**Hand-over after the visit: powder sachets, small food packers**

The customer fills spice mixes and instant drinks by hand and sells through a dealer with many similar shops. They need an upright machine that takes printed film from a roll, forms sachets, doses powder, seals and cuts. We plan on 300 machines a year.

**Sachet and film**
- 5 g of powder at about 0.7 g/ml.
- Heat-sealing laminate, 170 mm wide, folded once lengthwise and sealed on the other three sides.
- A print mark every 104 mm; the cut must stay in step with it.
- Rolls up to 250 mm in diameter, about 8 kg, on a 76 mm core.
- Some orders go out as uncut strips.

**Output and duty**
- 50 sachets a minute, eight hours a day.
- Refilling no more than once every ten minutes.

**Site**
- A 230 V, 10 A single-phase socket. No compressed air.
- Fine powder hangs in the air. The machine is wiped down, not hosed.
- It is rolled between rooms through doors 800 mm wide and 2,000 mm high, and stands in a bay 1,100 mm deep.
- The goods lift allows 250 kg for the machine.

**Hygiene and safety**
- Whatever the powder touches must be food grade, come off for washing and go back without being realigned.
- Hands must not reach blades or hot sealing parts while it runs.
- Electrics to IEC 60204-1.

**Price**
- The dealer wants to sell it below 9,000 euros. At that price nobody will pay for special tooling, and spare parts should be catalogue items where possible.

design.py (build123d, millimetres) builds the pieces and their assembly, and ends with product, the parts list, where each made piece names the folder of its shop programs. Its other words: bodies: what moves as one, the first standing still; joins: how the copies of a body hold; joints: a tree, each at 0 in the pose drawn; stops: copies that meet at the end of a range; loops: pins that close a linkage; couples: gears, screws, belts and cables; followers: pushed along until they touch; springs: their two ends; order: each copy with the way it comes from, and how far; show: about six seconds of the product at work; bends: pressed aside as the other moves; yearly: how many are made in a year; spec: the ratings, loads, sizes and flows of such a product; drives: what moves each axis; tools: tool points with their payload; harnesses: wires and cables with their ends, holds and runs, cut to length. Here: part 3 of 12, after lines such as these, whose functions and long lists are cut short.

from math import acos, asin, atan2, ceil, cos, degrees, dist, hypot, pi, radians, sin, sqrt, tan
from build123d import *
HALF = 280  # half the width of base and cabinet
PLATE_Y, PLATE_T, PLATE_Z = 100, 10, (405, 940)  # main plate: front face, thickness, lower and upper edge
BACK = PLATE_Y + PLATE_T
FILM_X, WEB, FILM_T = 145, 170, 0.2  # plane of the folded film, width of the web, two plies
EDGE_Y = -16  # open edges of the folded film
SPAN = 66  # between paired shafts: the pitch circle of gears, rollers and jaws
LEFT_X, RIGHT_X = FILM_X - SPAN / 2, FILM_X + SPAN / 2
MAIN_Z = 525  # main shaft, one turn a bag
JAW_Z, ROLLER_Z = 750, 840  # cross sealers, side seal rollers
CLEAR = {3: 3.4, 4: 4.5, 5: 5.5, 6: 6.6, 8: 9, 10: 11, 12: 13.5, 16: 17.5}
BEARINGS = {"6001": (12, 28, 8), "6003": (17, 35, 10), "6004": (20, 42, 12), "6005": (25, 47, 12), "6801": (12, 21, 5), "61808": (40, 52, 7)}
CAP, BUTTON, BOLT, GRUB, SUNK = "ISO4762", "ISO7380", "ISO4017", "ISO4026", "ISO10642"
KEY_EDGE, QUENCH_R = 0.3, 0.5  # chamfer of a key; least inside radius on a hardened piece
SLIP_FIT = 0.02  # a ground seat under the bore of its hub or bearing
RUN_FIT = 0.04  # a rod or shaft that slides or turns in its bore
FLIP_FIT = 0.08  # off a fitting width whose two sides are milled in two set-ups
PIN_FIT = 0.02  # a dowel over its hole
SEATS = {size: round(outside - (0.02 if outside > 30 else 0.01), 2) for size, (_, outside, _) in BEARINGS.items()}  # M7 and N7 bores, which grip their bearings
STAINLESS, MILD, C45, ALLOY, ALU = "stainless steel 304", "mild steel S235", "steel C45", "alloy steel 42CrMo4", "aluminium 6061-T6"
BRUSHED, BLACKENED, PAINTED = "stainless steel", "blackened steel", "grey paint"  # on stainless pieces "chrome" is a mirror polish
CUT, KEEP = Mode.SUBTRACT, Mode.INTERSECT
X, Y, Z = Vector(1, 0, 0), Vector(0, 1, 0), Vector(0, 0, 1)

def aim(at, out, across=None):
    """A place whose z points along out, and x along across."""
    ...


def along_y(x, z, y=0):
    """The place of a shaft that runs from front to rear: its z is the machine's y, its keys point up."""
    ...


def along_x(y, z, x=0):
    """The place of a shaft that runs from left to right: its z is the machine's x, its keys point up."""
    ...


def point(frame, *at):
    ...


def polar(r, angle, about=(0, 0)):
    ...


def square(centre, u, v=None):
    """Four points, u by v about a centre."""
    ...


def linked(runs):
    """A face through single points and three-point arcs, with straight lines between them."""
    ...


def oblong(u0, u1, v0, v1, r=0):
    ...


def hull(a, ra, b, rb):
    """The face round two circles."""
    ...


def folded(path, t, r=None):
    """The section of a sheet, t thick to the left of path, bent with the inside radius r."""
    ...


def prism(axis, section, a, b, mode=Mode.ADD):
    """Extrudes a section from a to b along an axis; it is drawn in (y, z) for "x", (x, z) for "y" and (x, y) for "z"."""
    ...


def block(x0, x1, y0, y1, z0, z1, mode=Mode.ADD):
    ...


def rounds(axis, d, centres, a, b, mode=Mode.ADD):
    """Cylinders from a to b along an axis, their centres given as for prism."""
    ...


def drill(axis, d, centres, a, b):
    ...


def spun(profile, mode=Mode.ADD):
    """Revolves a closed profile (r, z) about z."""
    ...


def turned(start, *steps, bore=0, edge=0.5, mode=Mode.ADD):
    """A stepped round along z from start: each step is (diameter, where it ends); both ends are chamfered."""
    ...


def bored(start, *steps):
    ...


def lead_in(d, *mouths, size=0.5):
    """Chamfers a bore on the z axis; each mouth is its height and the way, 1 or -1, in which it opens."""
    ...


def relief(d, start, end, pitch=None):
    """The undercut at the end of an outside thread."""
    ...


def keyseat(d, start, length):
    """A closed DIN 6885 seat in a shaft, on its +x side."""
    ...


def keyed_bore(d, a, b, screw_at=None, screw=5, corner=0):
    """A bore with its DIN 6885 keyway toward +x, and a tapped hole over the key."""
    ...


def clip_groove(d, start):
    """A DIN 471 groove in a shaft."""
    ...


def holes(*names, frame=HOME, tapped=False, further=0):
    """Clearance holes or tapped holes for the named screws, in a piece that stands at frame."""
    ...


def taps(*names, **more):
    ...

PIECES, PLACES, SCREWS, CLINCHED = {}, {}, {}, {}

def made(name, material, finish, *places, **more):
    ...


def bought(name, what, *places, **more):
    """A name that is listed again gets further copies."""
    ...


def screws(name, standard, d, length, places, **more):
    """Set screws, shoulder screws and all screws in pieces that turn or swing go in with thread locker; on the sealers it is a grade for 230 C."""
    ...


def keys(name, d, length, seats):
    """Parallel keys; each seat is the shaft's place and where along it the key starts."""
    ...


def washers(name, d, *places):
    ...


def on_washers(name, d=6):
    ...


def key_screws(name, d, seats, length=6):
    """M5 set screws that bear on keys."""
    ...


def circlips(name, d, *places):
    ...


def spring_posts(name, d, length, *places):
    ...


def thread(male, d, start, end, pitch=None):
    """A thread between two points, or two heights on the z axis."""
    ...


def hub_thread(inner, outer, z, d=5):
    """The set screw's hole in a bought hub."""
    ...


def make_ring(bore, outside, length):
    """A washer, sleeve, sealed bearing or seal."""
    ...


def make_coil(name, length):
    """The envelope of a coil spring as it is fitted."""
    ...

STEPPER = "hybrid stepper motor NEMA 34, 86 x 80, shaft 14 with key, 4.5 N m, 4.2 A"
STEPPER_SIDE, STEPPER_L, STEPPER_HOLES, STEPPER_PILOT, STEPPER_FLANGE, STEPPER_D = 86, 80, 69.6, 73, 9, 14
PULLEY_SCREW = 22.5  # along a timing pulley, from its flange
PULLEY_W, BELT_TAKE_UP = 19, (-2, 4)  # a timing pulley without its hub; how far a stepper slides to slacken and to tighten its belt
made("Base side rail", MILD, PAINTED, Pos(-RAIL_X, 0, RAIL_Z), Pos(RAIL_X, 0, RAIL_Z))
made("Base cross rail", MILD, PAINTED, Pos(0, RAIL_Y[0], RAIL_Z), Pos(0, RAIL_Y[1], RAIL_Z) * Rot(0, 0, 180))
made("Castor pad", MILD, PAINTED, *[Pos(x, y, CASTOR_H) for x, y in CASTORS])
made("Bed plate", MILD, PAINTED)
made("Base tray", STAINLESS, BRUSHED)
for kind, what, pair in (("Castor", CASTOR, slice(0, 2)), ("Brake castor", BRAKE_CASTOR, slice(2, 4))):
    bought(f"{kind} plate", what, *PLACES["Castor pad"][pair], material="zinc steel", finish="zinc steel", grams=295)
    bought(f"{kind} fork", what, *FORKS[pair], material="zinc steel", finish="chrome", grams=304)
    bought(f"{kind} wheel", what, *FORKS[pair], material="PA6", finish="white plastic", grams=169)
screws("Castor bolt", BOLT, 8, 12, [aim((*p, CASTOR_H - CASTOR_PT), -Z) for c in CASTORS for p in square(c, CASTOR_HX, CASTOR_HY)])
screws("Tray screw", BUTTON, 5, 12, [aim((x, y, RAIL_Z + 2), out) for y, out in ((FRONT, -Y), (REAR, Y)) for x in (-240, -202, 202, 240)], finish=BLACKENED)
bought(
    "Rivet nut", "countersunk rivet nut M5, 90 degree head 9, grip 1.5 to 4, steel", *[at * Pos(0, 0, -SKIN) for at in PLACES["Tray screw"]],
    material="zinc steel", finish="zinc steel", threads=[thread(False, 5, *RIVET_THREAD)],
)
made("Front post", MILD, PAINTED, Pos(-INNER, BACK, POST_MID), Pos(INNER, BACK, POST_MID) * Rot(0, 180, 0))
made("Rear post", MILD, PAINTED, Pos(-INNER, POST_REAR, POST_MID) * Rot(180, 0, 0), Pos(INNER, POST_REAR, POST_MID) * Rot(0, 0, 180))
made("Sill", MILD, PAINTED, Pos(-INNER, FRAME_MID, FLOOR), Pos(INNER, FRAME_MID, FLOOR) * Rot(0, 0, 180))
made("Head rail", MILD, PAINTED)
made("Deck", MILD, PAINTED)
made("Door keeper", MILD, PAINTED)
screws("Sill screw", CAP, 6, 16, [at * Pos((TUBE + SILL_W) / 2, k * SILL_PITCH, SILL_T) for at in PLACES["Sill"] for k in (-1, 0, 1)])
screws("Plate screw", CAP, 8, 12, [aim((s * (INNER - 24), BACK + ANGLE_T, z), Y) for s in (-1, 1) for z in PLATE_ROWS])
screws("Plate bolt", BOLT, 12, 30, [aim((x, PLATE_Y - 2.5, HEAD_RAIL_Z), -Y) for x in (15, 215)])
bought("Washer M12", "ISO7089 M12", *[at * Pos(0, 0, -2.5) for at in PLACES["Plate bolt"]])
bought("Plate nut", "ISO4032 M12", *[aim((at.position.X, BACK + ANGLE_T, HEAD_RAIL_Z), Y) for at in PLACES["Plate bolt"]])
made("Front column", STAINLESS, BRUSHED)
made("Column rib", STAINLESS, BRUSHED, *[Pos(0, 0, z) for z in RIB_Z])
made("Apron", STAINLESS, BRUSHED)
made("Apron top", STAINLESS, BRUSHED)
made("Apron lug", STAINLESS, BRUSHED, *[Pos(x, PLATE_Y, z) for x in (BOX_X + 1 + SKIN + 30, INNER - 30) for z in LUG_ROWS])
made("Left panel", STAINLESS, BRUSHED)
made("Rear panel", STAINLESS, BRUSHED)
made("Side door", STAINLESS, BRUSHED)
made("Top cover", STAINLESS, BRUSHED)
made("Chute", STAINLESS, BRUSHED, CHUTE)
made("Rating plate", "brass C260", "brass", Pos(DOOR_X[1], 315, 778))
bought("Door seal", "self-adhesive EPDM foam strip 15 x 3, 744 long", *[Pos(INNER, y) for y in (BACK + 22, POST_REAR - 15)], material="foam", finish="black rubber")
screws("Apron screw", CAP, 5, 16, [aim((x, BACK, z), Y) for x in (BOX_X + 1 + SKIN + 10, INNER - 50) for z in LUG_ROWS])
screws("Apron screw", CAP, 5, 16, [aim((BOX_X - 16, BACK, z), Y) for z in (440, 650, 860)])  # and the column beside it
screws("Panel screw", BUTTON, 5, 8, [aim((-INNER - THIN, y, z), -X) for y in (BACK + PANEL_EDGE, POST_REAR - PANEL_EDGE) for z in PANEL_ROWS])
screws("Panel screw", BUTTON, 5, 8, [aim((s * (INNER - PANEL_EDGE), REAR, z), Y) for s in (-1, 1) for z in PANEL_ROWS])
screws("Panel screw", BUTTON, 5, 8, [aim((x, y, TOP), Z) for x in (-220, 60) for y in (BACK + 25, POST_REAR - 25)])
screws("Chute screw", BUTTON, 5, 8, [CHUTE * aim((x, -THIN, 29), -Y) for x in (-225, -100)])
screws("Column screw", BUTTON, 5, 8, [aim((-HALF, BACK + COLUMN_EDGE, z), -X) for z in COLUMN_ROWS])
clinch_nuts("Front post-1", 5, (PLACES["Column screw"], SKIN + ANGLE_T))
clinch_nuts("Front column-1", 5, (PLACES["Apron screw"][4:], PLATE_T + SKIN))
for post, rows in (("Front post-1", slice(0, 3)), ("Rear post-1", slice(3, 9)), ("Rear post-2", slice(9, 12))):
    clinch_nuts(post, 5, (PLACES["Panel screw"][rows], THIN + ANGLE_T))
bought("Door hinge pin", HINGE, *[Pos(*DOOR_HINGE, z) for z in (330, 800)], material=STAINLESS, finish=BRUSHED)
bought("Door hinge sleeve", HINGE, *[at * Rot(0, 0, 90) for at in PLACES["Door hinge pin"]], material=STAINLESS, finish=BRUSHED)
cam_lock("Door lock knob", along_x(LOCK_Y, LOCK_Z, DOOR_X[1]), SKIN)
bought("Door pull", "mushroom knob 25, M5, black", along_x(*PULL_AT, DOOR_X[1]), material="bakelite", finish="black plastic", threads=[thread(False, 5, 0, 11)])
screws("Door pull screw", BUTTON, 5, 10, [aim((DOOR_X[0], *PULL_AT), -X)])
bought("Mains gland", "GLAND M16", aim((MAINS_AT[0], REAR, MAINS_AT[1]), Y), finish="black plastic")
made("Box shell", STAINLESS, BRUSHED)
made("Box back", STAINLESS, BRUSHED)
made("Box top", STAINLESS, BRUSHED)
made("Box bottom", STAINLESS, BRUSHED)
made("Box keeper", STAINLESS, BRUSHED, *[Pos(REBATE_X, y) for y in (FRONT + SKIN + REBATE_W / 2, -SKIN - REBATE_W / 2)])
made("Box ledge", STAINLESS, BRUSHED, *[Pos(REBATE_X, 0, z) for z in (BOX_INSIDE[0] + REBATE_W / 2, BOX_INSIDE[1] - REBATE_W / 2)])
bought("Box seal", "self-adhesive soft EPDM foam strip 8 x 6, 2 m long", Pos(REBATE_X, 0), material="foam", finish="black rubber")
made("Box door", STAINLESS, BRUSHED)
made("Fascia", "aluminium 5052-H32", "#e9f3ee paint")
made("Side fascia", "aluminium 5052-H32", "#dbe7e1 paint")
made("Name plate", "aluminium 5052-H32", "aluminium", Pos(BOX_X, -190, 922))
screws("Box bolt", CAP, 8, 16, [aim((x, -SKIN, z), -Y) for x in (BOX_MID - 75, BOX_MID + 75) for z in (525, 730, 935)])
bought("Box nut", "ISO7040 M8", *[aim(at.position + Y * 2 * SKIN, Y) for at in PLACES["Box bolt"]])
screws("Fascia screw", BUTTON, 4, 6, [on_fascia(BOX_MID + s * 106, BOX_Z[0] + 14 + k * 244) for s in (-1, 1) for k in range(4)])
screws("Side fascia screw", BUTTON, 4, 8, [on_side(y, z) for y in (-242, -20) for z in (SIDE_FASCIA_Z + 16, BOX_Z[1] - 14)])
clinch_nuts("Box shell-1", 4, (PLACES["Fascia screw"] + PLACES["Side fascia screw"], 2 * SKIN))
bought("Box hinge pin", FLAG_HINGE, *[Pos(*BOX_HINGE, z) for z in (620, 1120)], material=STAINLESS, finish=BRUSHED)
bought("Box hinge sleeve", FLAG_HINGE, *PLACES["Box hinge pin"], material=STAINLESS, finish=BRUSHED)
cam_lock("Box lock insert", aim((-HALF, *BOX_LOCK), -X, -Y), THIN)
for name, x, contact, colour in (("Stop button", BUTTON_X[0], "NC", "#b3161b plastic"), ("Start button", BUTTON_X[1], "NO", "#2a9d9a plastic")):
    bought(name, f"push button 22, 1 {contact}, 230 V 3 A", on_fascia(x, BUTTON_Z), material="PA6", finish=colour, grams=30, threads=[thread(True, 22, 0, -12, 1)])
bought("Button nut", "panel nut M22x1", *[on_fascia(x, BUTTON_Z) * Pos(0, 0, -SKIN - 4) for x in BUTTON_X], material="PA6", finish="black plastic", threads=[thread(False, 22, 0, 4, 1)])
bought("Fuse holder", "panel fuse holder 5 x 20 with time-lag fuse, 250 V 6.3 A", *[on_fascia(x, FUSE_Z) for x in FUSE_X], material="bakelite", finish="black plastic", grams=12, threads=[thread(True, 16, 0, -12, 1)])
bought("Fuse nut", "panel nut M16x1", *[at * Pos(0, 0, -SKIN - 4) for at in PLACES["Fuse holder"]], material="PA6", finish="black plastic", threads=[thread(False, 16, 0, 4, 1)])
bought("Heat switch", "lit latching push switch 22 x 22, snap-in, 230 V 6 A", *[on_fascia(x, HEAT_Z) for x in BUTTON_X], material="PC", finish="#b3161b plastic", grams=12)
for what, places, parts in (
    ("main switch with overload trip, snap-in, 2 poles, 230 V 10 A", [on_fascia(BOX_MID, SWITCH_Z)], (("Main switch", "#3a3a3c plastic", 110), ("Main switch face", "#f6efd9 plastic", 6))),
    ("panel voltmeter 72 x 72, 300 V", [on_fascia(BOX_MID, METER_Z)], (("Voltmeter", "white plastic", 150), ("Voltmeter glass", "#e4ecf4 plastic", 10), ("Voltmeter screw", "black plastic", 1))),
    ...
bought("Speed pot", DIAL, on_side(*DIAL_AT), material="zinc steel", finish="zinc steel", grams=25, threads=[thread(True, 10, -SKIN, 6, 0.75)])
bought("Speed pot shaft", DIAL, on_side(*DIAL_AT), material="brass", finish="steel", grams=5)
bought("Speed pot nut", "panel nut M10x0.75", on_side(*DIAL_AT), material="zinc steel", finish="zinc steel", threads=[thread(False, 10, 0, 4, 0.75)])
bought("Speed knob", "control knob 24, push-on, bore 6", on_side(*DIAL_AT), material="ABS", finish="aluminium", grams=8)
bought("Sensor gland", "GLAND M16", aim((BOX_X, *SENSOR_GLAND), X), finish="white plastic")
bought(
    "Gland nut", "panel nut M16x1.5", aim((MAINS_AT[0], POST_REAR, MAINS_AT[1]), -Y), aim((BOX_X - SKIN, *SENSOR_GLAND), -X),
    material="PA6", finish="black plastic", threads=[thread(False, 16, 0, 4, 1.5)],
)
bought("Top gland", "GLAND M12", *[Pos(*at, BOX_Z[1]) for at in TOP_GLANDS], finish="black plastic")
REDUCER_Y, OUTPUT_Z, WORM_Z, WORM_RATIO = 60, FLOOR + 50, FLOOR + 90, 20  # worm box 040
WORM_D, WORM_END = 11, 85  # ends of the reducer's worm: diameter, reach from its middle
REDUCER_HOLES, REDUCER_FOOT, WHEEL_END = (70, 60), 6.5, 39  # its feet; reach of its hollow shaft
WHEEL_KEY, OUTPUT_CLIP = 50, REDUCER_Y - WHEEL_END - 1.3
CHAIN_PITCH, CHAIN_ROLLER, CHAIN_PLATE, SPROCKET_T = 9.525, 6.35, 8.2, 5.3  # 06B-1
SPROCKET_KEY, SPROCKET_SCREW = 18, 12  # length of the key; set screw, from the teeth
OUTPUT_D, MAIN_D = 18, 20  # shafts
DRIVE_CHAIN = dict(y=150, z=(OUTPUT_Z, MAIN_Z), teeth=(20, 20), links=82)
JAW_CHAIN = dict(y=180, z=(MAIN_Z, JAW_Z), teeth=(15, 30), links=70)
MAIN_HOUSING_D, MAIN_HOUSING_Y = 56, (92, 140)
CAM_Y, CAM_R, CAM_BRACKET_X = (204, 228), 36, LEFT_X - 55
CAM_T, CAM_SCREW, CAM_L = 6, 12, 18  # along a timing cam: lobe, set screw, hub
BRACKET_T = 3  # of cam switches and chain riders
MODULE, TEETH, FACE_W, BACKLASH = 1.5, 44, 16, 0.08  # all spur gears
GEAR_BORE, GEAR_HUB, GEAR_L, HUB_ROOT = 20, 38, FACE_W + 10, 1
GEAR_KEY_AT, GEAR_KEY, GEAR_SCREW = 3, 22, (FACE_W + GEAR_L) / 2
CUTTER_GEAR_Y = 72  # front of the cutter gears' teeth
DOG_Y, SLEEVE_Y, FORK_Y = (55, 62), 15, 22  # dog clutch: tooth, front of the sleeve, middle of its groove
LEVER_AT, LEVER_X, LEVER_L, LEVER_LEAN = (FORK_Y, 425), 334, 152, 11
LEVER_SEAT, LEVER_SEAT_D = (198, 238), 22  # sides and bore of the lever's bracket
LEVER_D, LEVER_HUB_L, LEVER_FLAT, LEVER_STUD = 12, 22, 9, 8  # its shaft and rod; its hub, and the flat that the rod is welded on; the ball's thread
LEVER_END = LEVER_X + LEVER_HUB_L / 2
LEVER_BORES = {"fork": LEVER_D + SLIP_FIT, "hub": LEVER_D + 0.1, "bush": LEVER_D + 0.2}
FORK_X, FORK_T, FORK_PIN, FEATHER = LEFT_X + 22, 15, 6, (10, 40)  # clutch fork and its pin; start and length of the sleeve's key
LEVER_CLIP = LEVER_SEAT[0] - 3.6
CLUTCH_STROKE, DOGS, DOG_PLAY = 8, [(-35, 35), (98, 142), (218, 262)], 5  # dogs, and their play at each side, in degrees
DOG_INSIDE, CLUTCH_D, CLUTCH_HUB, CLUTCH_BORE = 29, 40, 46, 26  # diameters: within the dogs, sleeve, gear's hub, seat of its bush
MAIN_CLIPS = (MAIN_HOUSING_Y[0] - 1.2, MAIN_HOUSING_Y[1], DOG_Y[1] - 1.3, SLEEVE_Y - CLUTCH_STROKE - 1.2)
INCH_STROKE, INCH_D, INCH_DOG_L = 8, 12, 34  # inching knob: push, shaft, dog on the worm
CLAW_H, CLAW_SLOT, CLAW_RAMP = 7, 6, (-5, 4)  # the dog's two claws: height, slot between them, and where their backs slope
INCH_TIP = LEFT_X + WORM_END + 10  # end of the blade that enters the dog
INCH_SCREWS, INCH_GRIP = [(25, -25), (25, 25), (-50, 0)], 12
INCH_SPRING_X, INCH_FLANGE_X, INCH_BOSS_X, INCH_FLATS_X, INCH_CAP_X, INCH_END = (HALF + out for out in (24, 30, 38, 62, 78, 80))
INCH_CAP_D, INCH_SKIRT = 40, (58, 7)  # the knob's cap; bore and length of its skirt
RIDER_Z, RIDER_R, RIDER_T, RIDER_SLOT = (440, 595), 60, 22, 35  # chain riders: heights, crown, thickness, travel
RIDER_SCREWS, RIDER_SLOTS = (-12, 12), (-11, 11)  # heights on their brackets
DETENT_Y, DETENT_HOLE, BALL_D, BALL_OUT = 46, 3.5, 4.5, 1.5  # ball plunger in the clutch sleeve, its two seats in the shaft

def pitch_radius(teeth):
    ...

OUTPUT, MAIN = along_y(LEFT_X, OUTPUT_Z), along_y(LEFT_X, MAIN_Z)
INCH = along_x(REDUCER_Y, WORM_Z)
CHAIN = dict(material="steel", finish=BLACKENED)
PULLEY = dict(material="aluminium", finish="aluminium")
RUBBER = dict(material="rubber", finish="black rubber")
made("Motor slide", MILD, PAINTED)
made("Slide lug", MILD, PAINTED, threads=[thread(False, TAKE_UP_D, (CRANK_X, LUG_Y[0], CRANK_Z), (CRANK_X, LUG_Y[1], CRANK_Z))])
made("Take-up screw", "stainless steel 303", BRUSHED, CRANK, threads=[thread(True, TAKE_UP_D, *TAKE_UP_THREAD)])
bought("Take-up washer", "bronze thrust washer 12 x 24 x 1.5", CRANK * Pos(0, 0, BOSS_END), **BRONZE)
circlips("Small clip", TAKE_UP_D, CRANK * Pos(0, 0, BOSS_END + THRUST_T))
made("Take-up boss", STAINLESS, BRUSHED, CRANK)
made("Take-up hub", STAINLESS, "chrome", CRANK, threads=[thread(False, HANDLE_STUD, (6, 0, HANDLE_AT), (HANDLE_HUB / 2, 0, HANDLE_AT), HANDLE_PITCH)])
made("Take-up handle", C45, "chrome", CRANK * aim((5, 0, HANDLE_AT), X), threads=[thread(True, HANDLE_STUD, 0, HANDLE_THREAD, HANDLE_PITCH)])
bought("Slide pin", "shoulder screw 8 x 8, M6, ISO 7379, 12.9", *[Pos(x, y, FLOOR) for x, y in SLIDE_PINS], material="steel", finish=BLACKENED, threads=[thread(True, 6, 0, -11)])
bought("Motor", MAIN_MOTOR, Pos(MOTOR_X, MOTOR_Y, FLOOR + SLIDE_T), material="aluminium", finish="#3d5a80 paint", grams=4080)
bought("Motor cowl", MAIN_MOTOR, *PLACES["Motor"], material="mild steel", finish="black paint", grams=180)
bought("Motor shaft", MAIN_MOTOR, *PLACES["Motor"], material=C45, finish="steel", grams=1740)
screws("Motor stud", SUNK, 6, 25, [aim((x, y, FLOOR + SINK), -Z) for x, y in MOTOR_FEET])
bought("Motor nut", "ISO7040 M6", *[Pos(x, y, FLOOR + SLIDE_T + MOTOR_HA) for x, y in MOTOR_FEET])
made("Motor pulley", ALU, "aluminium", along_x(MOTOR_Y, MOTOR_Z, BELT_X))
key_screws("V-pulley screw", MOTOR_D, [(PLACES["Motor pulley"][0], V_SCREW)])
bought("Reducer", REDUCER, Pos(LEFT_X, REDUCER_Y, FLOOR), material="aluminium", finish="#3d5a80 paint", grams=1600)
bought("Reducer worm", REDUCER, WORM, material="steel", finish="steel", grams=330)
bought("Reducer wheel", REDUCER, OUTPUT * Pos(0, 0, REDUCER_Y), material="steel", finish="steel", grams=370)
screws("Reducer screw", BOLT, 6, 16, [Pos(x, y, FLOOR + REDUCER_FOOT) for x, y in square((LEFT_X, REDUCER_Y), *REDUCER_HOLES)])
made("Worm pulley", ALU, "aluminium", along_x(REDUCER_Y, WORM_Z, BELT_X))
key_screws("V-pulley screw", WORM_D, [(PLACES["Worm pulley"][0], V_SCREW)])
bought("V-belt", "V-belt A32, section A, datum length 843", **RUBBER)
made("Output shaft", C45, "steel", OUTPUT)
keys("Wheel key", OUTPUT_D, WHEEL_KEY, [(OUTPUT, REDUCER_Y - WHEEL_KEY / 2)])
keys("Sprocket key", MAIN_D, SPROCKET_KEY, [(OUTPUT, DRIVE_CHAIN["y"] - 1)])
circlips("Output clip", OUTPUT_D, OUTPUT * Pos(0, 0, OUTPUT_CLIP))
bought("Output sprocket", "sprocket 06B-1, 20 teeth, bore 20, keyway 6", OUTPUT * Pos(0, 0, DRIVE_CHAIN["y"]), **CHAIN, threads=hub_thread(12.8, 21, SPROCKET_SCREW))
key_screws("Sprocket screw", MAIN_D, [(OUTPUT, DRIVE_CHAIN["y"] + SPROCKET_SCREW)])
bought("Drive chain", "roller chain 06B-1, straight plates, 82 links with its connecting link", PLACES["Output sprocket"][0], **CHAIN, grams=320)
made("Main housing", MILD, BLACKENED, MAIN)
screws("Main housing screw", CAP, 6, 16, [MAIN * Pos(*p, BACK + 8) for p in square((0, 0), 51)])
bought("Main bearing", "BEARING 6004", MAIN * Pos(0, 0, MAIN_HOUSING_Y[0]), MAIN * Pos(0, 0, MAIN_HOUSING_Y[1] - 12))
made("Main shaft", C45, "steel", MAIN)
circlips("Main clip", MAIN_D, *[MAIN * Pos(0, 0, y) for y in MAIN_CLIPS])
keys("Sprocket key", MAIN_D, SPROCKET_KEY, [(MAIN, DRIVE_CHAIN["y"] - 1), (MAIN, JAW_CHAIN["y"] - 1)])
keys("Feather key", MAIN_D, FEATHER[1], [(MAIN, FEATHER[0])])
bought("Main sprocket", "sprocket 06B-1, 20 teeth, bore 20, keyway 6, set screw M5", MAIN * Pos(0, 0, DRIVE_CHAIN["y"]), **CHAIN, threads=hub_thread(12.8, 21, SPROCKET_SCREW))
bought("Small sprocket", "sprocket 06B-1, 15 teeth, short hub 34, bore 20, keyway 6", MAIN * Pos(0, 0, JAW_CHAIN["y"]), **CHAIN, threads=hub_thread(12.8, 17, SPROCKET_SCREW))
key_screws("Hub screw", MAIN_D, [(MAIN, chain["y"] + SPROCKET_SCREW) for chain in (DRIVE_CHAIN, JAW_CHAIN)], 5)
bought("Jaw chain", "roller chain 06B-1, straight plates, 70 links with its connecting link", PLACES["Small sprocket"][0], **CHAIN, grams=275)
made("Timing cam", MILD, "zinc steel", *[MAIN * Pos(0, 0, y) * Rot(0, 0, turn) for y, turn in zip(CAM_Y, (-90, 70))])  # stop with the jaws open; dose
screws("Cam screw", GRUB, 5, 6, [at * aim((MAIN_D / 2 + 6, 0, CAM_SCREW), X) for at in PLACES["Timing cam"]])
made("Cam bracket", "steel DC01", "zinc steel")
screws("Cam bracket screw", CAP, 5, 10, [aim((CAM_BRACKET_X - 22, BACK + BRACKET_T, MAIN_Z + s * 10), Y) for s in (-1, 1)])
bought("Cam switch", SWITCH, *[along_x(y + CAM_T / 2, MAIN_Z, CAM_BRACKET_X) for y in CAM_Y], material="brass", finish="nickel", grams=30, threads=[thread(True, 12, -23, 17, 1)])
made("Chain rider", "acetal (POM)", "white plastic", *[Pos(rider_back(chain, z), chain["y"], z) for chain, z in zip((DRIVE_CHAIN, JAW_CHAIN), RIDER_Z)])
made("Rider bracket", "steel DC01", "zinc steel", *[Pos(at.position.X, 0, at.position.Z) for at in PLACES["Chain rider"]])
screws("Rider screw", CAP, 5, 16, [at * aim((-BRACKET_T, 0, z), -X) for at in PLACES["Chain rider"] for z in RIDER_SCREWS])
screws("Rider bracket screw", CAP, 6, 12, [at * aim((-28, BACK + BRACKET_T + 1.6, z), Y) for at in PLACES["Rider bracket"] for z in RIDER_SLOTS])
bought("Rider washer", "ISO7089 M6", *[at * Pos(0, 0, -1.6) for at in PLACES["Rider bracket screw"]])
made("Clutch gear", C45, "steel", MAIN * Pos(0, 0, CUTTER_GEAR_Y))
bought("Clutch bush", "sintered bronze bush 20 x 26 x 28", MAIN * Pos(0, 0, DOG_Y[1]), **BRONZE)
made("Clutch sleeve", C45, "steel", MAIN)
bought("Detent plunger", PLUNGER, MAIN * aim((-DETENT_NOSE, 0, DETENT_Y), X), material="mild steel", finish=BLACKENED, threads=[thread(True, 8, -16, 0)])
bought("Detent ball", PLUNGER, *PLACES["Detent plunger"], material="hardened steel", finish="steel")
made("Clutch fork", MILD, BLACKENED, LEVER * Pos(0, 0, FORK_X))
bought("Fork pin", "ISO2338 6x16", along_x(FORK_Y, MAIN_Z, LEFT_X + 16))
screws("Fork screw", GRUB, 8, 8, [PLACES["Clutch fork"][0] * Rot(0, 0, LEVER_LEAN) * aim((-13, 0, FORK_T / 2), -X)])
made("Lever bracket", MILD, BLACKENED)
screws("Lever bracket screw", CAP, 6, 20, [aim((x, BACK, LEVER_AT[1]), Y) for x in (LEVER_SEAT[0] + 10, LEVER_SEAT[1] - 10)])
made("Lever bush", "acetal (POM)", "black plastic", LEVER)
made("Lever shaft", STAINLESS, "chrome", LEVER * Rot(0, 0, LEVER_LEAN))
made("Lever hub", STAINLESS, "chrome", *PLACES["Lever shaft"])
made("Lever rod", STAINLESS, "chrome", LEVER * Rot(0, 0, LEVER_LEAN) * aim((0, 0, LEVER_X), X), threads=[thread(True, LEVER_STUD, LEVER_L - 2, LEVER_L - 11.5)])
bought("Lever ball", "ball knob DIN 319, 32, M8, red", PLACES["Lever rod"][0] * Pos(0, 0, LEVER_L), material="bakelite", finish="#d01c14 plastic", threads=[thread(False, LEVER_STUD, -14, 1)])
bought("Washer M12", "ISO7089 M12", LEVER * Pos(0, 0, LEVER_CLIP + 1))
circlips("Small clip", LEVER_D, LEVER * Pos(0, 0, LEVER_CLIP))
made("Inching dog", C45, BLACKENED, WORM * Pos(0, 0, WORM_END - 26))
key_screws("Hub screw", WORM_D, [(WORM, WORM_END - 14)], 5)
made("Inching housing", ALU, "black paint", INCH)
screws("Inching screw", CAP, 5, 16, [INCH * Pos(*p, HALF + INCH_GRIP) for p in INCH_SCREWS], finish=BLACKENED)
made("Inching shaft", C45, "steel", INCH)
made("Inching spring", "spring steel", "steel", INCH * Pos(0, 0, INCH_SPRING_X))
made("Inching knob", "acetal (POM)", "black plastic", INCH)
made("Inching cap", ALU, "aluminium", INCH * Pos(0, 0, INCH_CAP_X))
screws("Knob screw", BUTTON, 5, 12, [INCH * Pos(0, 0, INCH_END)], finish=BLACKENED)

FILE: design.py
def make_output_shaft():
    with BuildPart() as shaft:
        front, rear = REDUCER_Y + WHEEL_END, DRIVE_CHAIN["y"] - SPROCKET_T / 2
        turned(REDUCER_Y - 44, (OUTPUT_D - SLIP_FIT, front), (24, rear), (MAIN_D - SLIP_FIT, DRIVE_CHAIN["y"] + 20))
        keyseat(OUTPUT_D, REDUCER_Y - WHEEL_KEY / 2, WHEEL_KEY)
        keyseat(MAIN_D, DRIVE_CHAIN["y"] - 1, SPROCKET_KEY)
        clip_groove(OUTPUT_D, OUTPUT_CLIP)
    return shaft.part


def chain_rollers(chain):
    """Where the rollers lie, with the lower sprocket at the origin and the upper on +x; and the angle of one roller on each."""
    apart, radii = chain["z"][1] - chain["z"][0], [pitch_radius(n) for n in chain["teeth"]]
    wrap = degrees(acos((radii[0] - radii[1]) / apart))
    arcs = [((0, 0), radii[0], wrap, 360 - wrap, chain["teeth"][0]), ((apart, 0), radii[1], -wrap, wrap, chain["teeth"][1])]
    free = (chain["links"] - sum((b - a) * n / 360 for _, _, a, b, n in arcs)) / 2
    rollers, phases, lead = [], [], 0
    for (centre, r, a, b, n), other in zip(arcs, arcs[::-1]):
        phases.append(a + lead * 360 / n)
        while lead < (b - a) * n / 360:
            rollers.append(polar(r, a + lead * 360 / n, centre))
            lead += 1
        lead -= (b - a) * n / 360
        start, end = polar(r, b, centre), polar(other[1], other[2], other[0])
        while lead < free - 1e-6:
            rollers.append(tuple(p + (q - p) * lead / free for p, q in zip(start, end)))
            lead += 1
        lead -= free
    return rollers, phases


def make_chain(chain):
    rollers, _ = chain_rollers(chain)
    (ra, rb), upper = [pitch_radius(n) for n in chain["teeth"]], (chain["z"][1] - chain["z"][0], 0)
    with BuildPart() as links:
        for z in (-5.4, 2.86):  # straight-sided plates
            prism("z", hull((0, 0), ra + CHAIN_PLATE / 2, upper, rb + CHAIN_PLATE / 2), z, z + 2.54)
        prism("z", hull((0, 0), ra - CHAIN_PLATE / 2, upper, rb - CHAIN_PLATE / 2), -6, 6, CUT)
        rounds("z", CHAIN_ROLLER, rollers, -2.86, 2.86)
        add([Solid.make_box(3, 3, 12, Plane((u - 1.5, v - 1.5, -6))) for u, v in rollers])  # riveted pins
    return links.part


def sprocket_teeth(chain, which):
    teeth, phase = chain["teeth"][which], chain_rollers(chain)[1][which]
    r, seat = pitch_radius(teeth), CHAIN_ROLLER / 2 + 0.05
    runs = []
    for k in range(teeth):
        turn = phase + 360 * k / teeth
        runs += [[polar(seat, turn + t, polar(r, turn)) for t in (245, 180, 115)], [polar(r + 2.2, turn + 150 / teeth)], [polar(r + 2.2, turn + 210 / teeth)]]
    prism("z", linked(runs), -SPROCKET_T / 2, SPROCKET_T / 2)


def make_sprocket(chain, which):
    with BuildPart() as sprocket:
        sprocket_teeth(chain, which)
        turned(SPROCKET_T / 2, (34 if chain["teeth"][which] < 20 else 42, 17.5), edge=0)
        keyed_bore(MAIN_D, -3, 18, SPROCKET_SCREW)
    return sprocket.part


def make_main_housing():
    y0, y1 = MAIN_HOUSING_Y
    with BuildPart() as housing:
        turned(y0, (MAIN_HOUSING_D - RUN_FIT, BACK), (88, BACK + 8), (MAIN_HOUSING_D, y1))
        bored(y0, (SEATS["6004"], y0 + 12), (37, y1 - 12), (SEATS["6004"], y1))  # housing seat 6004
        lead_in(SEATS["6004"], (y0, -1), (y1, 1))
        holes("Main housing screw", frame=MAIN)
    return housing.part


def make_main_shaft():
    with BuildPart() as shaft:
        turned(3.5, (MAIN_D - 2 * SLIP_FIT, MAIN_HOUSING_Y[0] - 1), (MAIN_D, MAIN_HOUSING_Y[1] + 1), (MAIN_D - SLIP_FIT, CAM_Y[1] + 22))  # shaft seat 6004
        for y in MAIN_CLIPS:
            clip_groove(MAIN_D, y)
        for start, length in (FEATHER, (DRIVE_CHAIN["y"] - 1, SPROCKET_KEY), (JAW_CHAIN["y"] - 1, SPROCKET_KEY)):
            keyseat(MAIN_D, start, length)
        drill("x", DETENT_HOLE, [(0, DETENT_Y), (0, DETENT_Y - CLUTCH_STROKE)], -10, -8)
    return shaft.part


def make_timing_cam():
    with BuildPart() as cam:
        prism("z", linked([[polar(CAM_R, t) for t in (-20, 0, 20)], [polar(CAM_R - 10, t) for t in (64, 180, 296)]]), 0, CAM_T)
        turned(CAM_T, (34, CAM_L), edge=0)
        bored(0, (MAIN_D, CAM_L))
        drill("x", 5, [(0, CAM_SCREW)], 0, 17)
    return cam.part


def make_cam_bracket():
    face = CAM_BRACKET_X + BRACKET_T
    with BuildPart() as bracket:
        prism("z", folded([(CAM_BRACKET_X - 32, BACK), (face, BACK), (face, CAM_Y[1] + 20)], BRACKET_T), MAIN_Z - 20, MAIN_Z + 20)
        drill("x", 12, [(y + CAM_T / 2, MAIN_Z) for y in CAM_Y], CAM_BRACKET_X, face)  # sensor M12
        holes("Cam bracket screw")
    return bracket.part


def make_chain_rider():
    with BuildPart() as rider:
        block(0, RIDER_T, -10, 10, -25, 25)
        rounds("y", 2 * RIDER_R, [(RIDER_T - RIDER_R, 0)], -10, 10, KEEP)
        taps("Rider screw", frame=PLACES["Chain rider"][0])
    return rider.part


def make_rider_bracket():
    with BuildPart() as bracket:
        prism("z", folded([(-36 - RIDER_SLOT, BACK), (0, BACK), (0, JAW_CHAIN["y"] + 10)], BRACKET_T), -22, 22)
        for z in RIDER_SLOTS:
            prism("y", hull((-25 - RIDER_SLOT, z), CLEAR[6] / 2, (-25, z), CLEAR[6] / 2), BACK, BACK + BRACKET_T, CUT)
        drill("x", CLEAR[5], [(chain["y"], z) for chain in (DRIVE_CHAIN, JAW_CHAIN) for z in RIDER_SCREWS], -BRACKET_T, 0)
    return bracket.part


def gear_teeth():
    """Involute teeth from z = 0, a quarter pitch off the keyway, so that like gears mesh with their keys up."""
    r, angle = MODULE * TEETH / 2, radians(20)
    base = r * cos(angle)

    def half(radius):
        roll = acos(base / radius)
        return degrees((pi * MODULE / 2 - BACKLASH) / (2 * r) + tan(angle) - angle - tan(roll) + roll)

    flank, runs = (r - 1.25 * MODULE, r, r + MODULE), []
    for k in range(TEETH):
        middle = 360 * (k + 0.25) / TEETH
        runs += [[polar(q, middle - half(q)) for q in flank], [polar(q, middle + half(q)) for q in flank[::-1]]]
    prism("z", linked(runs), 0, FACE_W)


def gear_hub(d, face, end):
    """A hub on a face of the teeth, with a radius at its root against cracks in the quench."""
    foot = d / 2 + 2 * HUB_ROOT
    spun([(0, FACE_W / 2), (foot, FACE_W / 2), (foot, face), (d / 2, face, HUB_ROOT), (d / 2, end), (0, end)])


def dog_tooth(start, end, a, b):
    turns = (start, (start + end) / 2, end)
    prism("z", linked([[polar(CLUTCH_D / 2, t) for t in turns], [polar(DOG_INSIDE / 2, t) for t in turns[::-1]]]), a, b)


def make_clutch_gear():
    """One of the three dogs is wider, so that the cutter comes back in step."""
    tip, root = (y - CUTTER_GEAR_Y for y in DOG_Y)
    with BuildPart() as gear:
        gear_teeth()
        gear_hub(CLUTCH_HUB, 0, root)
        for (_, start), (end, _) in zip(DOGS, DOGS[1:] + DOGS[:1]):
            dog_tooth(start + DOG_PLAY, end % 360 - DOG_PLAY, tip, root)
        fillet([edge for wire in gear.faces().filter_by_position(Axis.Z, root, root)[0].inner_wires() for edge in wire.edges()], QUENCH_R)
        bored(tip, (CLUTCH_BORE, FACE_W))
    return gear.part


def make_clutch_sleeve():
    with BuildPart() as sleeve:
        turned(SLEEVE_Y, (CLUTCH_D, FORK_Y - 3.1), (31, FORK_Y + 3.1), (CLUTCH_D, DOG_Y[0]), edge=0)
        for dog in DOGS:
            dog_tooth(*dog, DOG_Y[0], DOG_Y[1] - QUENCH_R)
        keyed_bore(MAIN_D, SLEEVE_Y, DOG_Y[1])
        drill("x", 8, [(0, DETENT_Y)], -20, 0)
    return sleeve.part


def make_detent_plunger():
    with BuildPart() as body:
        turned(-16, (8, 0), edge=0.6)
        bored(-10, (BALL_D + 0.1, -0.3), (BALL_D - 0.06, 0))
        block(-4, 4, -0.6, 0.6, -16, -14.5, CUT)
    return body.part


def make_detent_ball():
    with BuildPart() as ball:
        with Locations((0, 0, BALL_OUT - BALL_D / 2)):
            Sphere(BALL_D / 2)
    return ball.part

def make_clutch_fork():
    reach = MAIN_Z - LEVER_AT[1]
    with BuildPart() as fork:
        prism("z", hull((0, 0), 14, (reach, 0), 8), 0, FORK_T)
        bored(0, (LEVER_BORES["fork"], FORK_T))
        drill("z", FORK_PIN - PIN_FIT, [(reach, 0)], 0, FORK_T)
        add(Solid.make_cylinder(4, 15, Plane((0, 0, FORK_T / 2), z_dir=(*polar(-1, LEVER_LEAN), 0))), mode=CUT)
    return fork.part


def make_lever_bracket():
    with BuildPart() as bracket:
        block(*LEVER_SEAT, 4, PLATE_Y, LEVER_AT[1] - 18, LEVER_AT[1] + 18)
        drill("x", LEVER_SEAT_D, [LEVER_AT], *LEVER_SEAT)
        taps("Lever bracket screw")
    return bracket.part


def make_lever_bush():
    with BuildPart() as bush:
        turned(LEVER_SEAT[0], (LEVER_SEAT_D + 0.08, LEVER_SEAT[1]), (24, LEVER_X - LEVER_HUB_L / 2 - 0.1), bore=LEVER_BORES["bush"])
    return bush.part


def make_lever_shaft():
    with BuildPart() as shaft:
        turned(FORK_X - 2, (LEVER_D, LEVER_END))
        block(-7, -5, -6, 6, FORK_X + 1, FORK_X + FORK_T - 1, CUT)
        clip_groove(LEVER_D, LEVER_CLIP)
    return shaft.part


def make_lever_hub():
    with BuildPart() as hub:
        turned(LEVER_END - LEVER_HUB_L, (24, LEVER_END), bore=LEVER_BORES["hub"])
        block(LEVER_FLAT, 13, -12, 12, LEVER_END - LEVER_HUB_L, LEVER_END, CUT)
    return hub.part


def make_lever_rod():
    with BuildPart() as rod:
        turned(LEVER_FLAT, (LEVER_D, LEVER_L - 14), (LEVER_STUD, LEVER_L - 2), edge=0.8)
        relief(LEVER_STUD, LEVER_L - 14, LEVER_L - 11.5)
    return rod.part


def make_lever_ball():
    with BuildPart() as ball:
        Sphere(16)
        bored(-17, (30, -14), (LEVER_STUD, 1))
    return ball.part


def make_inching_dog():
    """Like the dog of a starting crank: the knob turns the worm forward, but a running worm throws the blade out over the claws' backs."""
    floor = INCH_DOG_L - CLAW_H
    with BuildPart() as dog:
        turned(0, (26, INCH_DOG_L))
        keyed_bore(WORM_D, 0, INCH_DOG_L, 12)
        block(-CLAW_SLOT / 2, CLAW_SLOT / 2, -14, 14, floor, INCH_DOG_L, CUT)
        for s in (-1, 1):
            prism("x", [(s * CLAW_RAMP[0], INCH_DOG_L), (s * CLAW_RAMP[1], floor, 4), (s * 14, floor), (s * 14, INCH_DOG_L)], *sorted((0, -s * 14)), CUT)
    return dog.part


def make_inching_housing():
    with BuildPart() as housing:
        turned(INCH_TIP + 12, (24, HALF), (56, INCH_BOSS_X), edge=0)
        prism("z", [(36, -36, 6), (36, 36, 6), (-36, 36, 6), (-62, 10, 6), (-62, -10, 6), (-36, -36, 6)], HALF, INCH_FLANGE_X)
        bored(INCH_TIP + 12, (INCH_D + SLIP_FIT, INCH_SPRING_X), (18, INCH_BOSS_X))
        holes("Inching screw", frame=INCH)
        drill("z", 10, INCH_SCREWS, HALF + INCH_GRIP, INCH_FLANGE_X)
    return housing.part


def make_inching_shaft():
    with BuildPart() as shaft:
        turned(INCH_TIP, (22, INCH_TIP + 12), (INCH_D - RUN_FIT, INCH_CAP_X - 0.2))
        for s in (-1, 1):
            block(s * 2.8, s * 12, -12, 12, INCH_TIP, INCH_TIP + 7, CUT)
            block(s * (9 - FLIP_FIT) / 2, s * 7, -7, 7, INCH_FLATS_X, INCH_CAP_X, CUT)
        taps("Knob screw", frame=INCH)
    return shaft.part


def make_inching_spring():
    return make_coil("Inching spring", INCH_BOSS_X + INCH_STROKE - INCH_SPRING_X)


def make_inching_knob():
    start, skirt, recess = INCH_BOSS_X + INCH_STROKE, INCH_SKIRT[0] / 2, INCH_CAP_D / 2 + 0.2
    hem = start - INCH_SKIRT[1]
    with BuildPart() as knob:
        spun([(0, start), (skirt, start), (skirt, hem), (36, hem), (36, start + 2), (33, start + 4), (30, INCH_END, 3), (recess, INCH_END), (recess, INCH_CAP_X), (0, INCH_CAP_X)])
        drill("z", 12, [polar(35, 36 * k) for k in range(10)], start + 4, INCH_END)
        bored(start, (INCH_D + 0.1, INCH_FLATS_X))
        prism("z", oblong(-4.52, 4.52, -6.1, 6.1, 2.2), INCH_FLATS_X, INCH_CAP_X, CUT)
    return knob.part


def make_inching_cap():
    return make_ring(CLEAR[5], INCH_CAP_D, INCH_END - INCH_CAP_X)


# ================================================================ sealing head
BLOCK_H, BLOCK_Y, BLOCK_PLAY = 60, 15, 2  # bearing blocks: height, front, travel of the right ones
RAIL_FRONT, GUIDE_T, LIP = 10, 18, 5
HOUSED, BLOCK_FIT = 1.5, 0.16  # the rails are let into the end plates, which space them; play of a block between them, of which its heat takes 0.06
GUIDE_H = (GUIDE_T, ROLLER_Z - JAW_Z - BLOCK_H, GUIDE_T)
HEAD_X = (LEFT_X - SPAN / 2, RIGHT_X + SPAN / 2 + BLOCK_PLAY)  # between the end plates
HEAD_Z = (JAW_Z - BLOCK_H / 2 - GUIDE_T, ROLLER_Z + BLOCK_H / 2 + GUIDE_T)
GUIDE_Z = (HEAD_Z[0] + GUIDE_T / 2, (JAW_Z + ROLLER_Z) / 2, HEAD_Z[1] - GUIDE_T / 2)
HEAD_MID, PRESS_Y = sum(HEAD_X) / 2, 50
END_T = (12, 16)
SEAT_Y = (BLOCK_Y + 2, PLATE_Y - 14)  # fronts of the two 6005 in a block
SEAL_R = SPAN / 2 + 0.1  # rollers and jaws meet on the film before their bearing blocks meet, so that the springs press on the seal
ROLLER_LIFT = round(2 * SEAL_R + FILM_T - SPAN, 2)  # of the right roller's block off the left one
SEAM_W, HUB_D = 12, 50  # land and hub of a side roller
JAW_Y, JAW_EAR, JAW_SEAT, JAW_FOOT = (-139, EDGE_Y + 2), 14, 13, 18  # sealing face, ear at each end, flat on the shaft, top of the ears
GEAR_Y, SLIP_Y, TAIL_Y = 144, 202, 252  # on the shafts' tails, which end 4 inside the slip rings' hubs, away from the terminals
JOURNAL_D, TAIL_D, SHOULDER_D, JAW_BODY_D = 25, 20, 30, 36  # sealer shafts
NOSE_BUSH, NOSE_FIT = (16, 22, 12), 0.06  # front bushes of the jaw shafts: bore, outside and length; their play
HEATER_D, LEAD_BORE = 10, 7
GUIDE_SCREW_X, END_SCREW_Y, GUIDE_TAPS = 20, (28, 68), (20, 17)  # screws of a guide rail, depths of their holes
SERRATIONS, SERRATION_PITCH, SERRATION_LAND = 10, 1.5, 0.5  # across a jaw
SPRING_L = 42  # pressure springs as fitted
CUP_D, CUP_PITCH, CUP_BORE, CUP_GAP = 30, 1.5, 21, 5  # their cups: thread, bore, and room to the bearing block
PULLEY_KEY, ROLLER_KEY, ROLLER_SCREW_Y = 22, 22, EDGE_Y + 10
PHASE_HUB, PHASE_SCREW, PHASE_SLIT = (54, 19.5), (17.5, 10, 12), 1.5  # clamp hub of the jaw sprocket, by which seal and cut are brought together for each bag length
SEALER_CLIP = SEAT_Y[1] + BEARINGS["6005"][2] + 0.05
SEALERS = [(x, z) for z in (ROLLER_Z, JAW_Z) for x in (LEFT_X, RIGHT_X)]
SHAFTS = [along_y(x + lift, z) for (x, z), lift in zip(SEALERS, (0, ROLLER_LIFT, 0, 0))]
PULL_MOTOR, PULL_TEETH, PULL_BELT_Y = (22, 799.5), (20, 40), BACK + 2  # for a belt of 350
PULL_PLATE, PULL_SEAT, PULL_SLOTS = (84, 120), PLATE_Y - 8, square(PULL_MOTOR, 40, 102)  # the stepper's sliding plate
BRUSH_Y, BRUSH_Z = [SLIP_Y + 14 + 16 * k for k in range(3)], (ROLLER_Z + 38, JAW_Z - 38)  # a heater's two leads and its earth
PILLAR_X, PILLAR_FLATS, PILLAR_STUD, PILLAR_TAP = (-95, 80), 12, 9, 13  # brush pillars: places, hexagon, lengths of both threads
BRUSH_PILLARS = [(FILM_X + x, z) for z in BRUSH_Z for x in PILLAR_X]
BAR_X, BAR_Y, BAR_T = (PILLAR_X[0] - 7, PILLAR_X[1] + 7), (BRUSH_Y[0] - 12, BRUSH_Y[-1] + 12), 14  # brush bars
SLIP_D, SLIP_BORE, SLIP_W, SLIP_COLLAR, SLIP_HUB_L = 46, 38, 10, 9, 54  # slip rings and their hub
LEAD_WAYS = (90, 270, 180)  # round the hub, from its set screw
RING_TERMINALS = [polar(14.5, turn - 45) for turn in LEAD_WAYS]  # on the hub's end: a heater's leads are screwed to the rings' tails here
RING_BOX = aim((FILM_X, BAR_Y[1], sum(BRUSH_Z) / 2), Y, X)  # the rings carry mains: a shield, the bars and a cover box them in
RING_BOX_H, RING_BOX_T, RING_GAP = BRUSH_Z[0] - BRUSH_Z[1] + BAR_T, 2, 2.5
SPACER_L = 30  # under the covers of slip rings and auger belt
HEATER_Y = {"Roller": (EDGE_Y - SEAM_W + 1, 25), "Jaw": (JAW_Y[0] + 13, 100)}  # front and length; a roller's lies under its land, 19 in front of the bearing
SHOE_X, SHOE_RISE, SHOE_W, SHOE_T, SHOE_L, SHOE_LIFT = HEAD_X[0] - END_T[0] / 2, 24, 12, 8, 62, 4
PROBE_DROP, CUT_OUT_AT = 11, (-8, -27)  # on a shoe, from its pivot
SHOE_HOLLOW = 3  # a shoe is hollowed to its shaft, and lies on it over 20 or more
SHOE_SPRING = 46  # between its posts
RAIL_CLIP_X = HEAD_MID + 20  # clip of the thermocouples' leads


def shoe_place(z, d):
    """A shoe hangs from its screw and lies against the round of diameter d on the left shaft."""
    dx = LEFT_X - SHOE_X
    swing = degrees(atan2(dx, SHOE_RISE)) - 90 + degrees(acos((d + SHOE_W) / 2 / hypot(dx, SHOE_RISE)))
    return Pos(SHOE_X, RAIL_FRONT - 0.1, z + SHOE_RISE) * Rot(0, -swing, 0)


def shoe_hooks(shoe, z):
    """Where a shoe's spring hangs: on the shoe's tip, and at height z on the rail below."""
    tip = point(shoe, 0, -SHOE_T - 6, -SHOE_L)
    return tip, Vector(tip.X + sqrt(SHOE_SPRING**2 - (z - tip.Z) ** 2), tip.Y, z)


def cover_spacers(*places):
    bought("Cover spacer", f"spacer sleeve 5.3 x 10 x {SPACER_L}", *places, material="aluminium", finish="aluminium")


SHOES = [shoe_place(ROLLER_Z, HUB_D), shoe_place(JAW_Z, JAW_BODY_D)]
SHOE_HOOKS = [shoe_hooks(*both) for both in zip(SHOES, GUIDE_Z[1::-1])]

made("Main plate", MILD, "nickel", threads=[thread(False, 6, (x, PLATE_Y, z), (x, BACK, z)) for x, z in BRUSH_PILLARS])
made("Outer guide rail", MILD, BLACKENED, Pos(HEAD_MID, 0, GUIDE_Z[0]), Pos(HEAD_MID, 0, GUIDE_Z[2]) * Rot(0, 180, 0))
made("Middle guide rail", MILD, "nickel", Pos(HEAD_MID, 0, GUIDE_Z[1]))
screws("Guide rail screw", CAP, 8, 25, [aim((HEAD_MID + s * GUIDE_SCREW_X, BACK, z), Y) for z in GUIDE_Z for s in (-1, 1)])
made("Left end plate", MILD, "nickel")
made("Right end plate", MILD, "nickel", threads=[thread(False, CUP_D, (HEAD_X[1], PRESS_Y, z), (HEAD_X[1] + END_T[1], PRESS_Y, z), CUP_PITCH) for z in (ROLLER_Z, JAW_Z)])
screws("Left end screw", CAP, 6, 16, [aim((HEAD_X[0] - 5, y, z), -X) for z in GUIDE_Z for y in END_SCREW_Y])
screws("Right end screw", CAP, 6, 30, [aim((HEAD_X[1] + END_T[1], y, z), X) for z in GUIDE_Z for y in END_SCREW_Y], finish=BLACKENED)
made("Bearing block", "cast iron", "black paint", *SHAFTS)
screws("Block screw", CAP, 6, 12, [aim((HEAD_X[0] - 5, PRESS_Y, z), -X) for z in (ROLLER_Z, JAW_Z)])
bought(
    "Sealer bearing", "ball bearing 6005-2Z NR C3 with snap ring, 25 x 47 x 12, high temperature type, 200 C",
    *[at * face for at in SHAFTS for face in (Pos(0, 0, SEAT_Y[0]), aim((0, 0, SEAT_Y[1] + 12), -Z))], material="steel", finish="steel", grams=80,
)
SPRING_SEATS = [along_x(PRESS_Y, at.position.Z, at.position.X + SPAN / 2) for at in SHAFTS[1::2]]
made("Pressure spring", "spring steel", BLACKENED, SPRING_SEATS[0])
made("Jaw spring", "spring steel", BLACKENED, SPRING_SEATS[1])
made("Spring cup", C45, BLACKENED, *SPRING_SEATS, threads=[thread(True, CUP_D, CUP_GAP, SPRING_L + 2, CUP_PITCH)])
bought("Cup nut", "slotted lock nut KM6, M30x1.5", *[along_x(PRESS_Y, z, HEAD_X[1] + END_T[1]) for z in (ROLLER_Z, JAW_Z)], material="steel", finish="zinc steel", threads=[thread(False, CUP_D, 0, 7, CUP_PITCH)])
made("Roller shaft", C45, "nickel", *SHAFTS[:2])
made("Jaw shaft", C45, "nickel", *SHAFTS[2:])
circlips("Sealer clip", JOURNAL_D, *[at * Pos(0, 0, SEALER_CLIP) for at in SHAFTS])
made("Side roller", C45, "nickel", *SHAFTS[:2])
keys("Roller key", JOURNAL_D, ROLLER_KEY, [(at, EDGE_Y) for at in SHAFTS[:2]])
key_screws("Roller screw", JOURNAL_D, [(at, ROLLER_SCREW_Y) for at in SHAFTS[:2]], 8)
made("Jaw", C45, "nickel", *[at * Rot(0, 0, turn) for at in SHAFTS[2:] for turn in (0, 180)])
screws("Jaw screw", CAP, 5, 12, [at * aim((JAW_FOOT, 0, y), X) for at in PLACES["Jaw"] for y in (JAW_Y[0] - JAW_EAR / 2, JAW_Y[1] + JAW_EAR / 2)])
bought("Roller heater", "cartridge heater 10 x 25, 115 V 150 W, with earth lead", *[at * Pos(0, 0, HEATER_Y["Roller"][0]) for at in SHAFTS[:2]], material=STAINLESS, finish=BRUSHED)
bought("Jaw heater", "cartridge heater 10 x 100, 115 V 250 W, with earth lead", *[at * Pos(0, 0, HEATER_Y["Jaw"][0]) for at in SHAFTS[2:]], material=STAINLESS, finish=BRUSHED)
screws("Cartridge screw", GRUB, 5, 6, [at * aim((0, 10.98, ROLLER_SCREW_Y), Y) for at in SHAFTS[:2]])
screws("Heater screw", GRUB, 5, 10, [at * aim((0, 14.98, sum(JAW_Y) / 2), Y) for at in SHAFTS[2:]])
made("Sealer gear", C45, "steel", *[at * Pos(0, 0, GEAR_Y) for at in SHAFTS])
keys("Gear key", GEAR_BORE, GEAR_KEY, [(at, GEAR_Y + GEAR_KEY_AT) for at in SHAFTS])
key_screws("Gear screw", GEAR_BORE, [(at, GEAR_Y + GEAR_SCREW) for at in SHAFTS])
bought(
    "Jaw sprocket", "sprocket 06B-1, 30 teeth, slit clamp hub, bore 20", SHAFTS[2] * Pos(0, 0, JAW_CHAIN["y"]), **CHAIN,
    threads=[thread(False, 8, (PHASE_SCREW[0], -PHASE_SLIT / 2, PHASE_SCREW[2]), (PHASE_SCREW[0], -20, PHASE_SCREW[2]))],
)
screws("Phase screw", CAP, 8, 25, [PLACES["Jaw sprocket"][0] * aim(PHASE_SCREW, Y)])
bought("Roller pulley", "timing pulley HTD 5M, 40 teeth, 15 mm belt, no flanges, bore 20, keyway", SHAFTS[0] * Pos(0, 0, PULL_BELT_Y), **PULLEY, threads=hub_thread(12.8, 20, PULLEY_SCREW))
keys("Pulley key", TAIL_D, PULLEY_KEY, [(SHAFTS[0], PULL_BELT_Y + 4)])
key_screws("Sprocket screw", TAIL_D, [(SHAFTS[0], PULL_BELT_Y + PULLEY_SCREW)])
made("Pull plate", ALU, "aluminium")
washers("Pull plate washer", 6, *[aim((x, PULL_SEAT, z), -Y) for x, z in PULL_SLOTS])
screws("Pull plate screw", CAP, 6, 20, on_washers("Pull plate washer"))
bought("Pull stepper", STEPPER, along_y(*PULL_MOTOR, PULL_SEAT), material="steel", finish="black paint", grams=2180)
bought("Pull stepper shaft", STEPPER, *PLACES["Pull stepper"], material="steel", finish="steel")
screws("Pull stepper screw", CAP, 6, 16, [aim((x, PULL_SEAT - STEPPER_FLANGE, z), -Y) for x, z in square(PULL_MOTOR, STEPPER_HOLES)])
bought("Pull pulley", "timing pulley HTD 5M, 20 teeth, 15 mm belt, bore 14, keyway", along_y(*PULL_MOTOR, PULL_BELT_Y + PULLEY_W) * Rot(180, 0, 0), **PULLEY, threads=hub_thread(9.3, 14, PULLEY_SCREW))
key_screws("Pulley screw", STEPPER_D, [(PLACES["Pull pulley"][0], PULLEY_SCREW)], 5)
bought("Pull belt", "timing belt HTD 5M, 15 wide, 350 long", along_y(*PULL_MOTOR, PULL_BELT_Y + 2), **RUBBER)
made("Slip ring hub", "phenolic laminate", "#7a4a22 plastic", *[at * Pos(0, 0, SLIP_Y) for at in SHAFTS])
made("Slip ring", "brass C360", "brass", *[at * Pos(0, 0, y - SLIP_W / 2) for at in SHAFTS for y in BRUSH_Y])
screws("Slip ring screw", GRUB, 4, 8, [at * aim((17.99, 0, 4), X) for at in PLACES["Slip ring hub"]])
screws("Ring terminal", BUTTON, 3, 8, [at * Pos(*p, SLIP_HUB_L) for at in PLACES["Slip ring hub"] for p in RING_TERMINALS])
made("Brush pillar", "free-cutting steel 11SMnPb30", "zinc steel", *[along_y(x, z, BACK) for x, z in BRUSH_PILLARS], threads=[thread(True, 6, -PILLAR_STUD, -2)])
made("Brush bar", "phenolic laminate", "#7a4a22 plastic", *[Pos(FILM_X, 0, z) for z in BRUSH_Z])
screws("Brush bar screw", CAP, 5, 65, [aim((x, BAR_Y[1], z), Y) for x, z in BRUSH_PILLARS])
made("Ring shield", "PC V0", "clear")
made("Ring cover", "PC V0", "clear", RING_BOX)
cover_spacers(*[aim((FILM_X, BAR_Y[1], z), Y) for z in BRUSH_Z])
screws("Ring cover screw", CAP, 5, 45, [at * Pos(0, 0, SPACER_L + RING_BOX_T) for at in PLACES["Cover spacer"]])
bought("Brush", "sprung carbon brush 5 x 8 in holder M12x1, 230 V 5 A", *[aim((x, y, z + s * 23), Z * s) for (x, z), s in zip(SEALERS, (1, 1, -1, -1)) for y in BRUSH_Y], material="bakelite", finish="black plastic", grams=12, threads=[thread(True, 12, 4, 22, 1)])
made("Sensor shoe", "brass C360", "brass", SHOES[0])
made("Jaw shoe", "brass C360", "brass", SHOES[1])
bought("Shoe screw", "shoulder screw 6 x 8, M5, ISO 7379, 12.9", *[at * aim((0, 0.1, 0), -Y) for at in SHOES], material="steel", finish=BLACKENED, threads=[thread(True, 5, 0, -9.5)])
spring_posts("Shoe post", 4, 8, *[at * aim((0, -SHOE_T, -SHOE_L), -Y) for at in SHOES])
spring_posts("Rail post", 4, 16, *[aim((hook.X, RAIL_FRONT, hook.Z), -Y) for _, hook in SHOE_HOOKS])
made("Shoe spring", STAINLESS, BRUSHED, *[aim(tip, hook - tip) * Pos(0, 0, 2) for tip, hook in SHOE_HOOKS])
bought(
    "Cut-out", "screw-in thermal cut-out M4, opens at 190 C, 230 V 6 A, PTFE leads", *[at * aim((CUT_OUT_AT[0], -SHOE_T, CUT_OUT_AT[1]), -Y, Z) for at in SHOES],
    material="aluminium", finish="aluminium", grams=6, threads=[thread(True, 4, 0, -6)],
)
bought("Thermocouple", "screw-in thermocouple K, M6, cable, 400 C", *[at * aim((0, -SHOE_T, -PROBE_DROP), -Y) for at in SHOES], material=STAINLESS, finish=BRUSHED, threads=[thread(True, 6, 0, -7)])
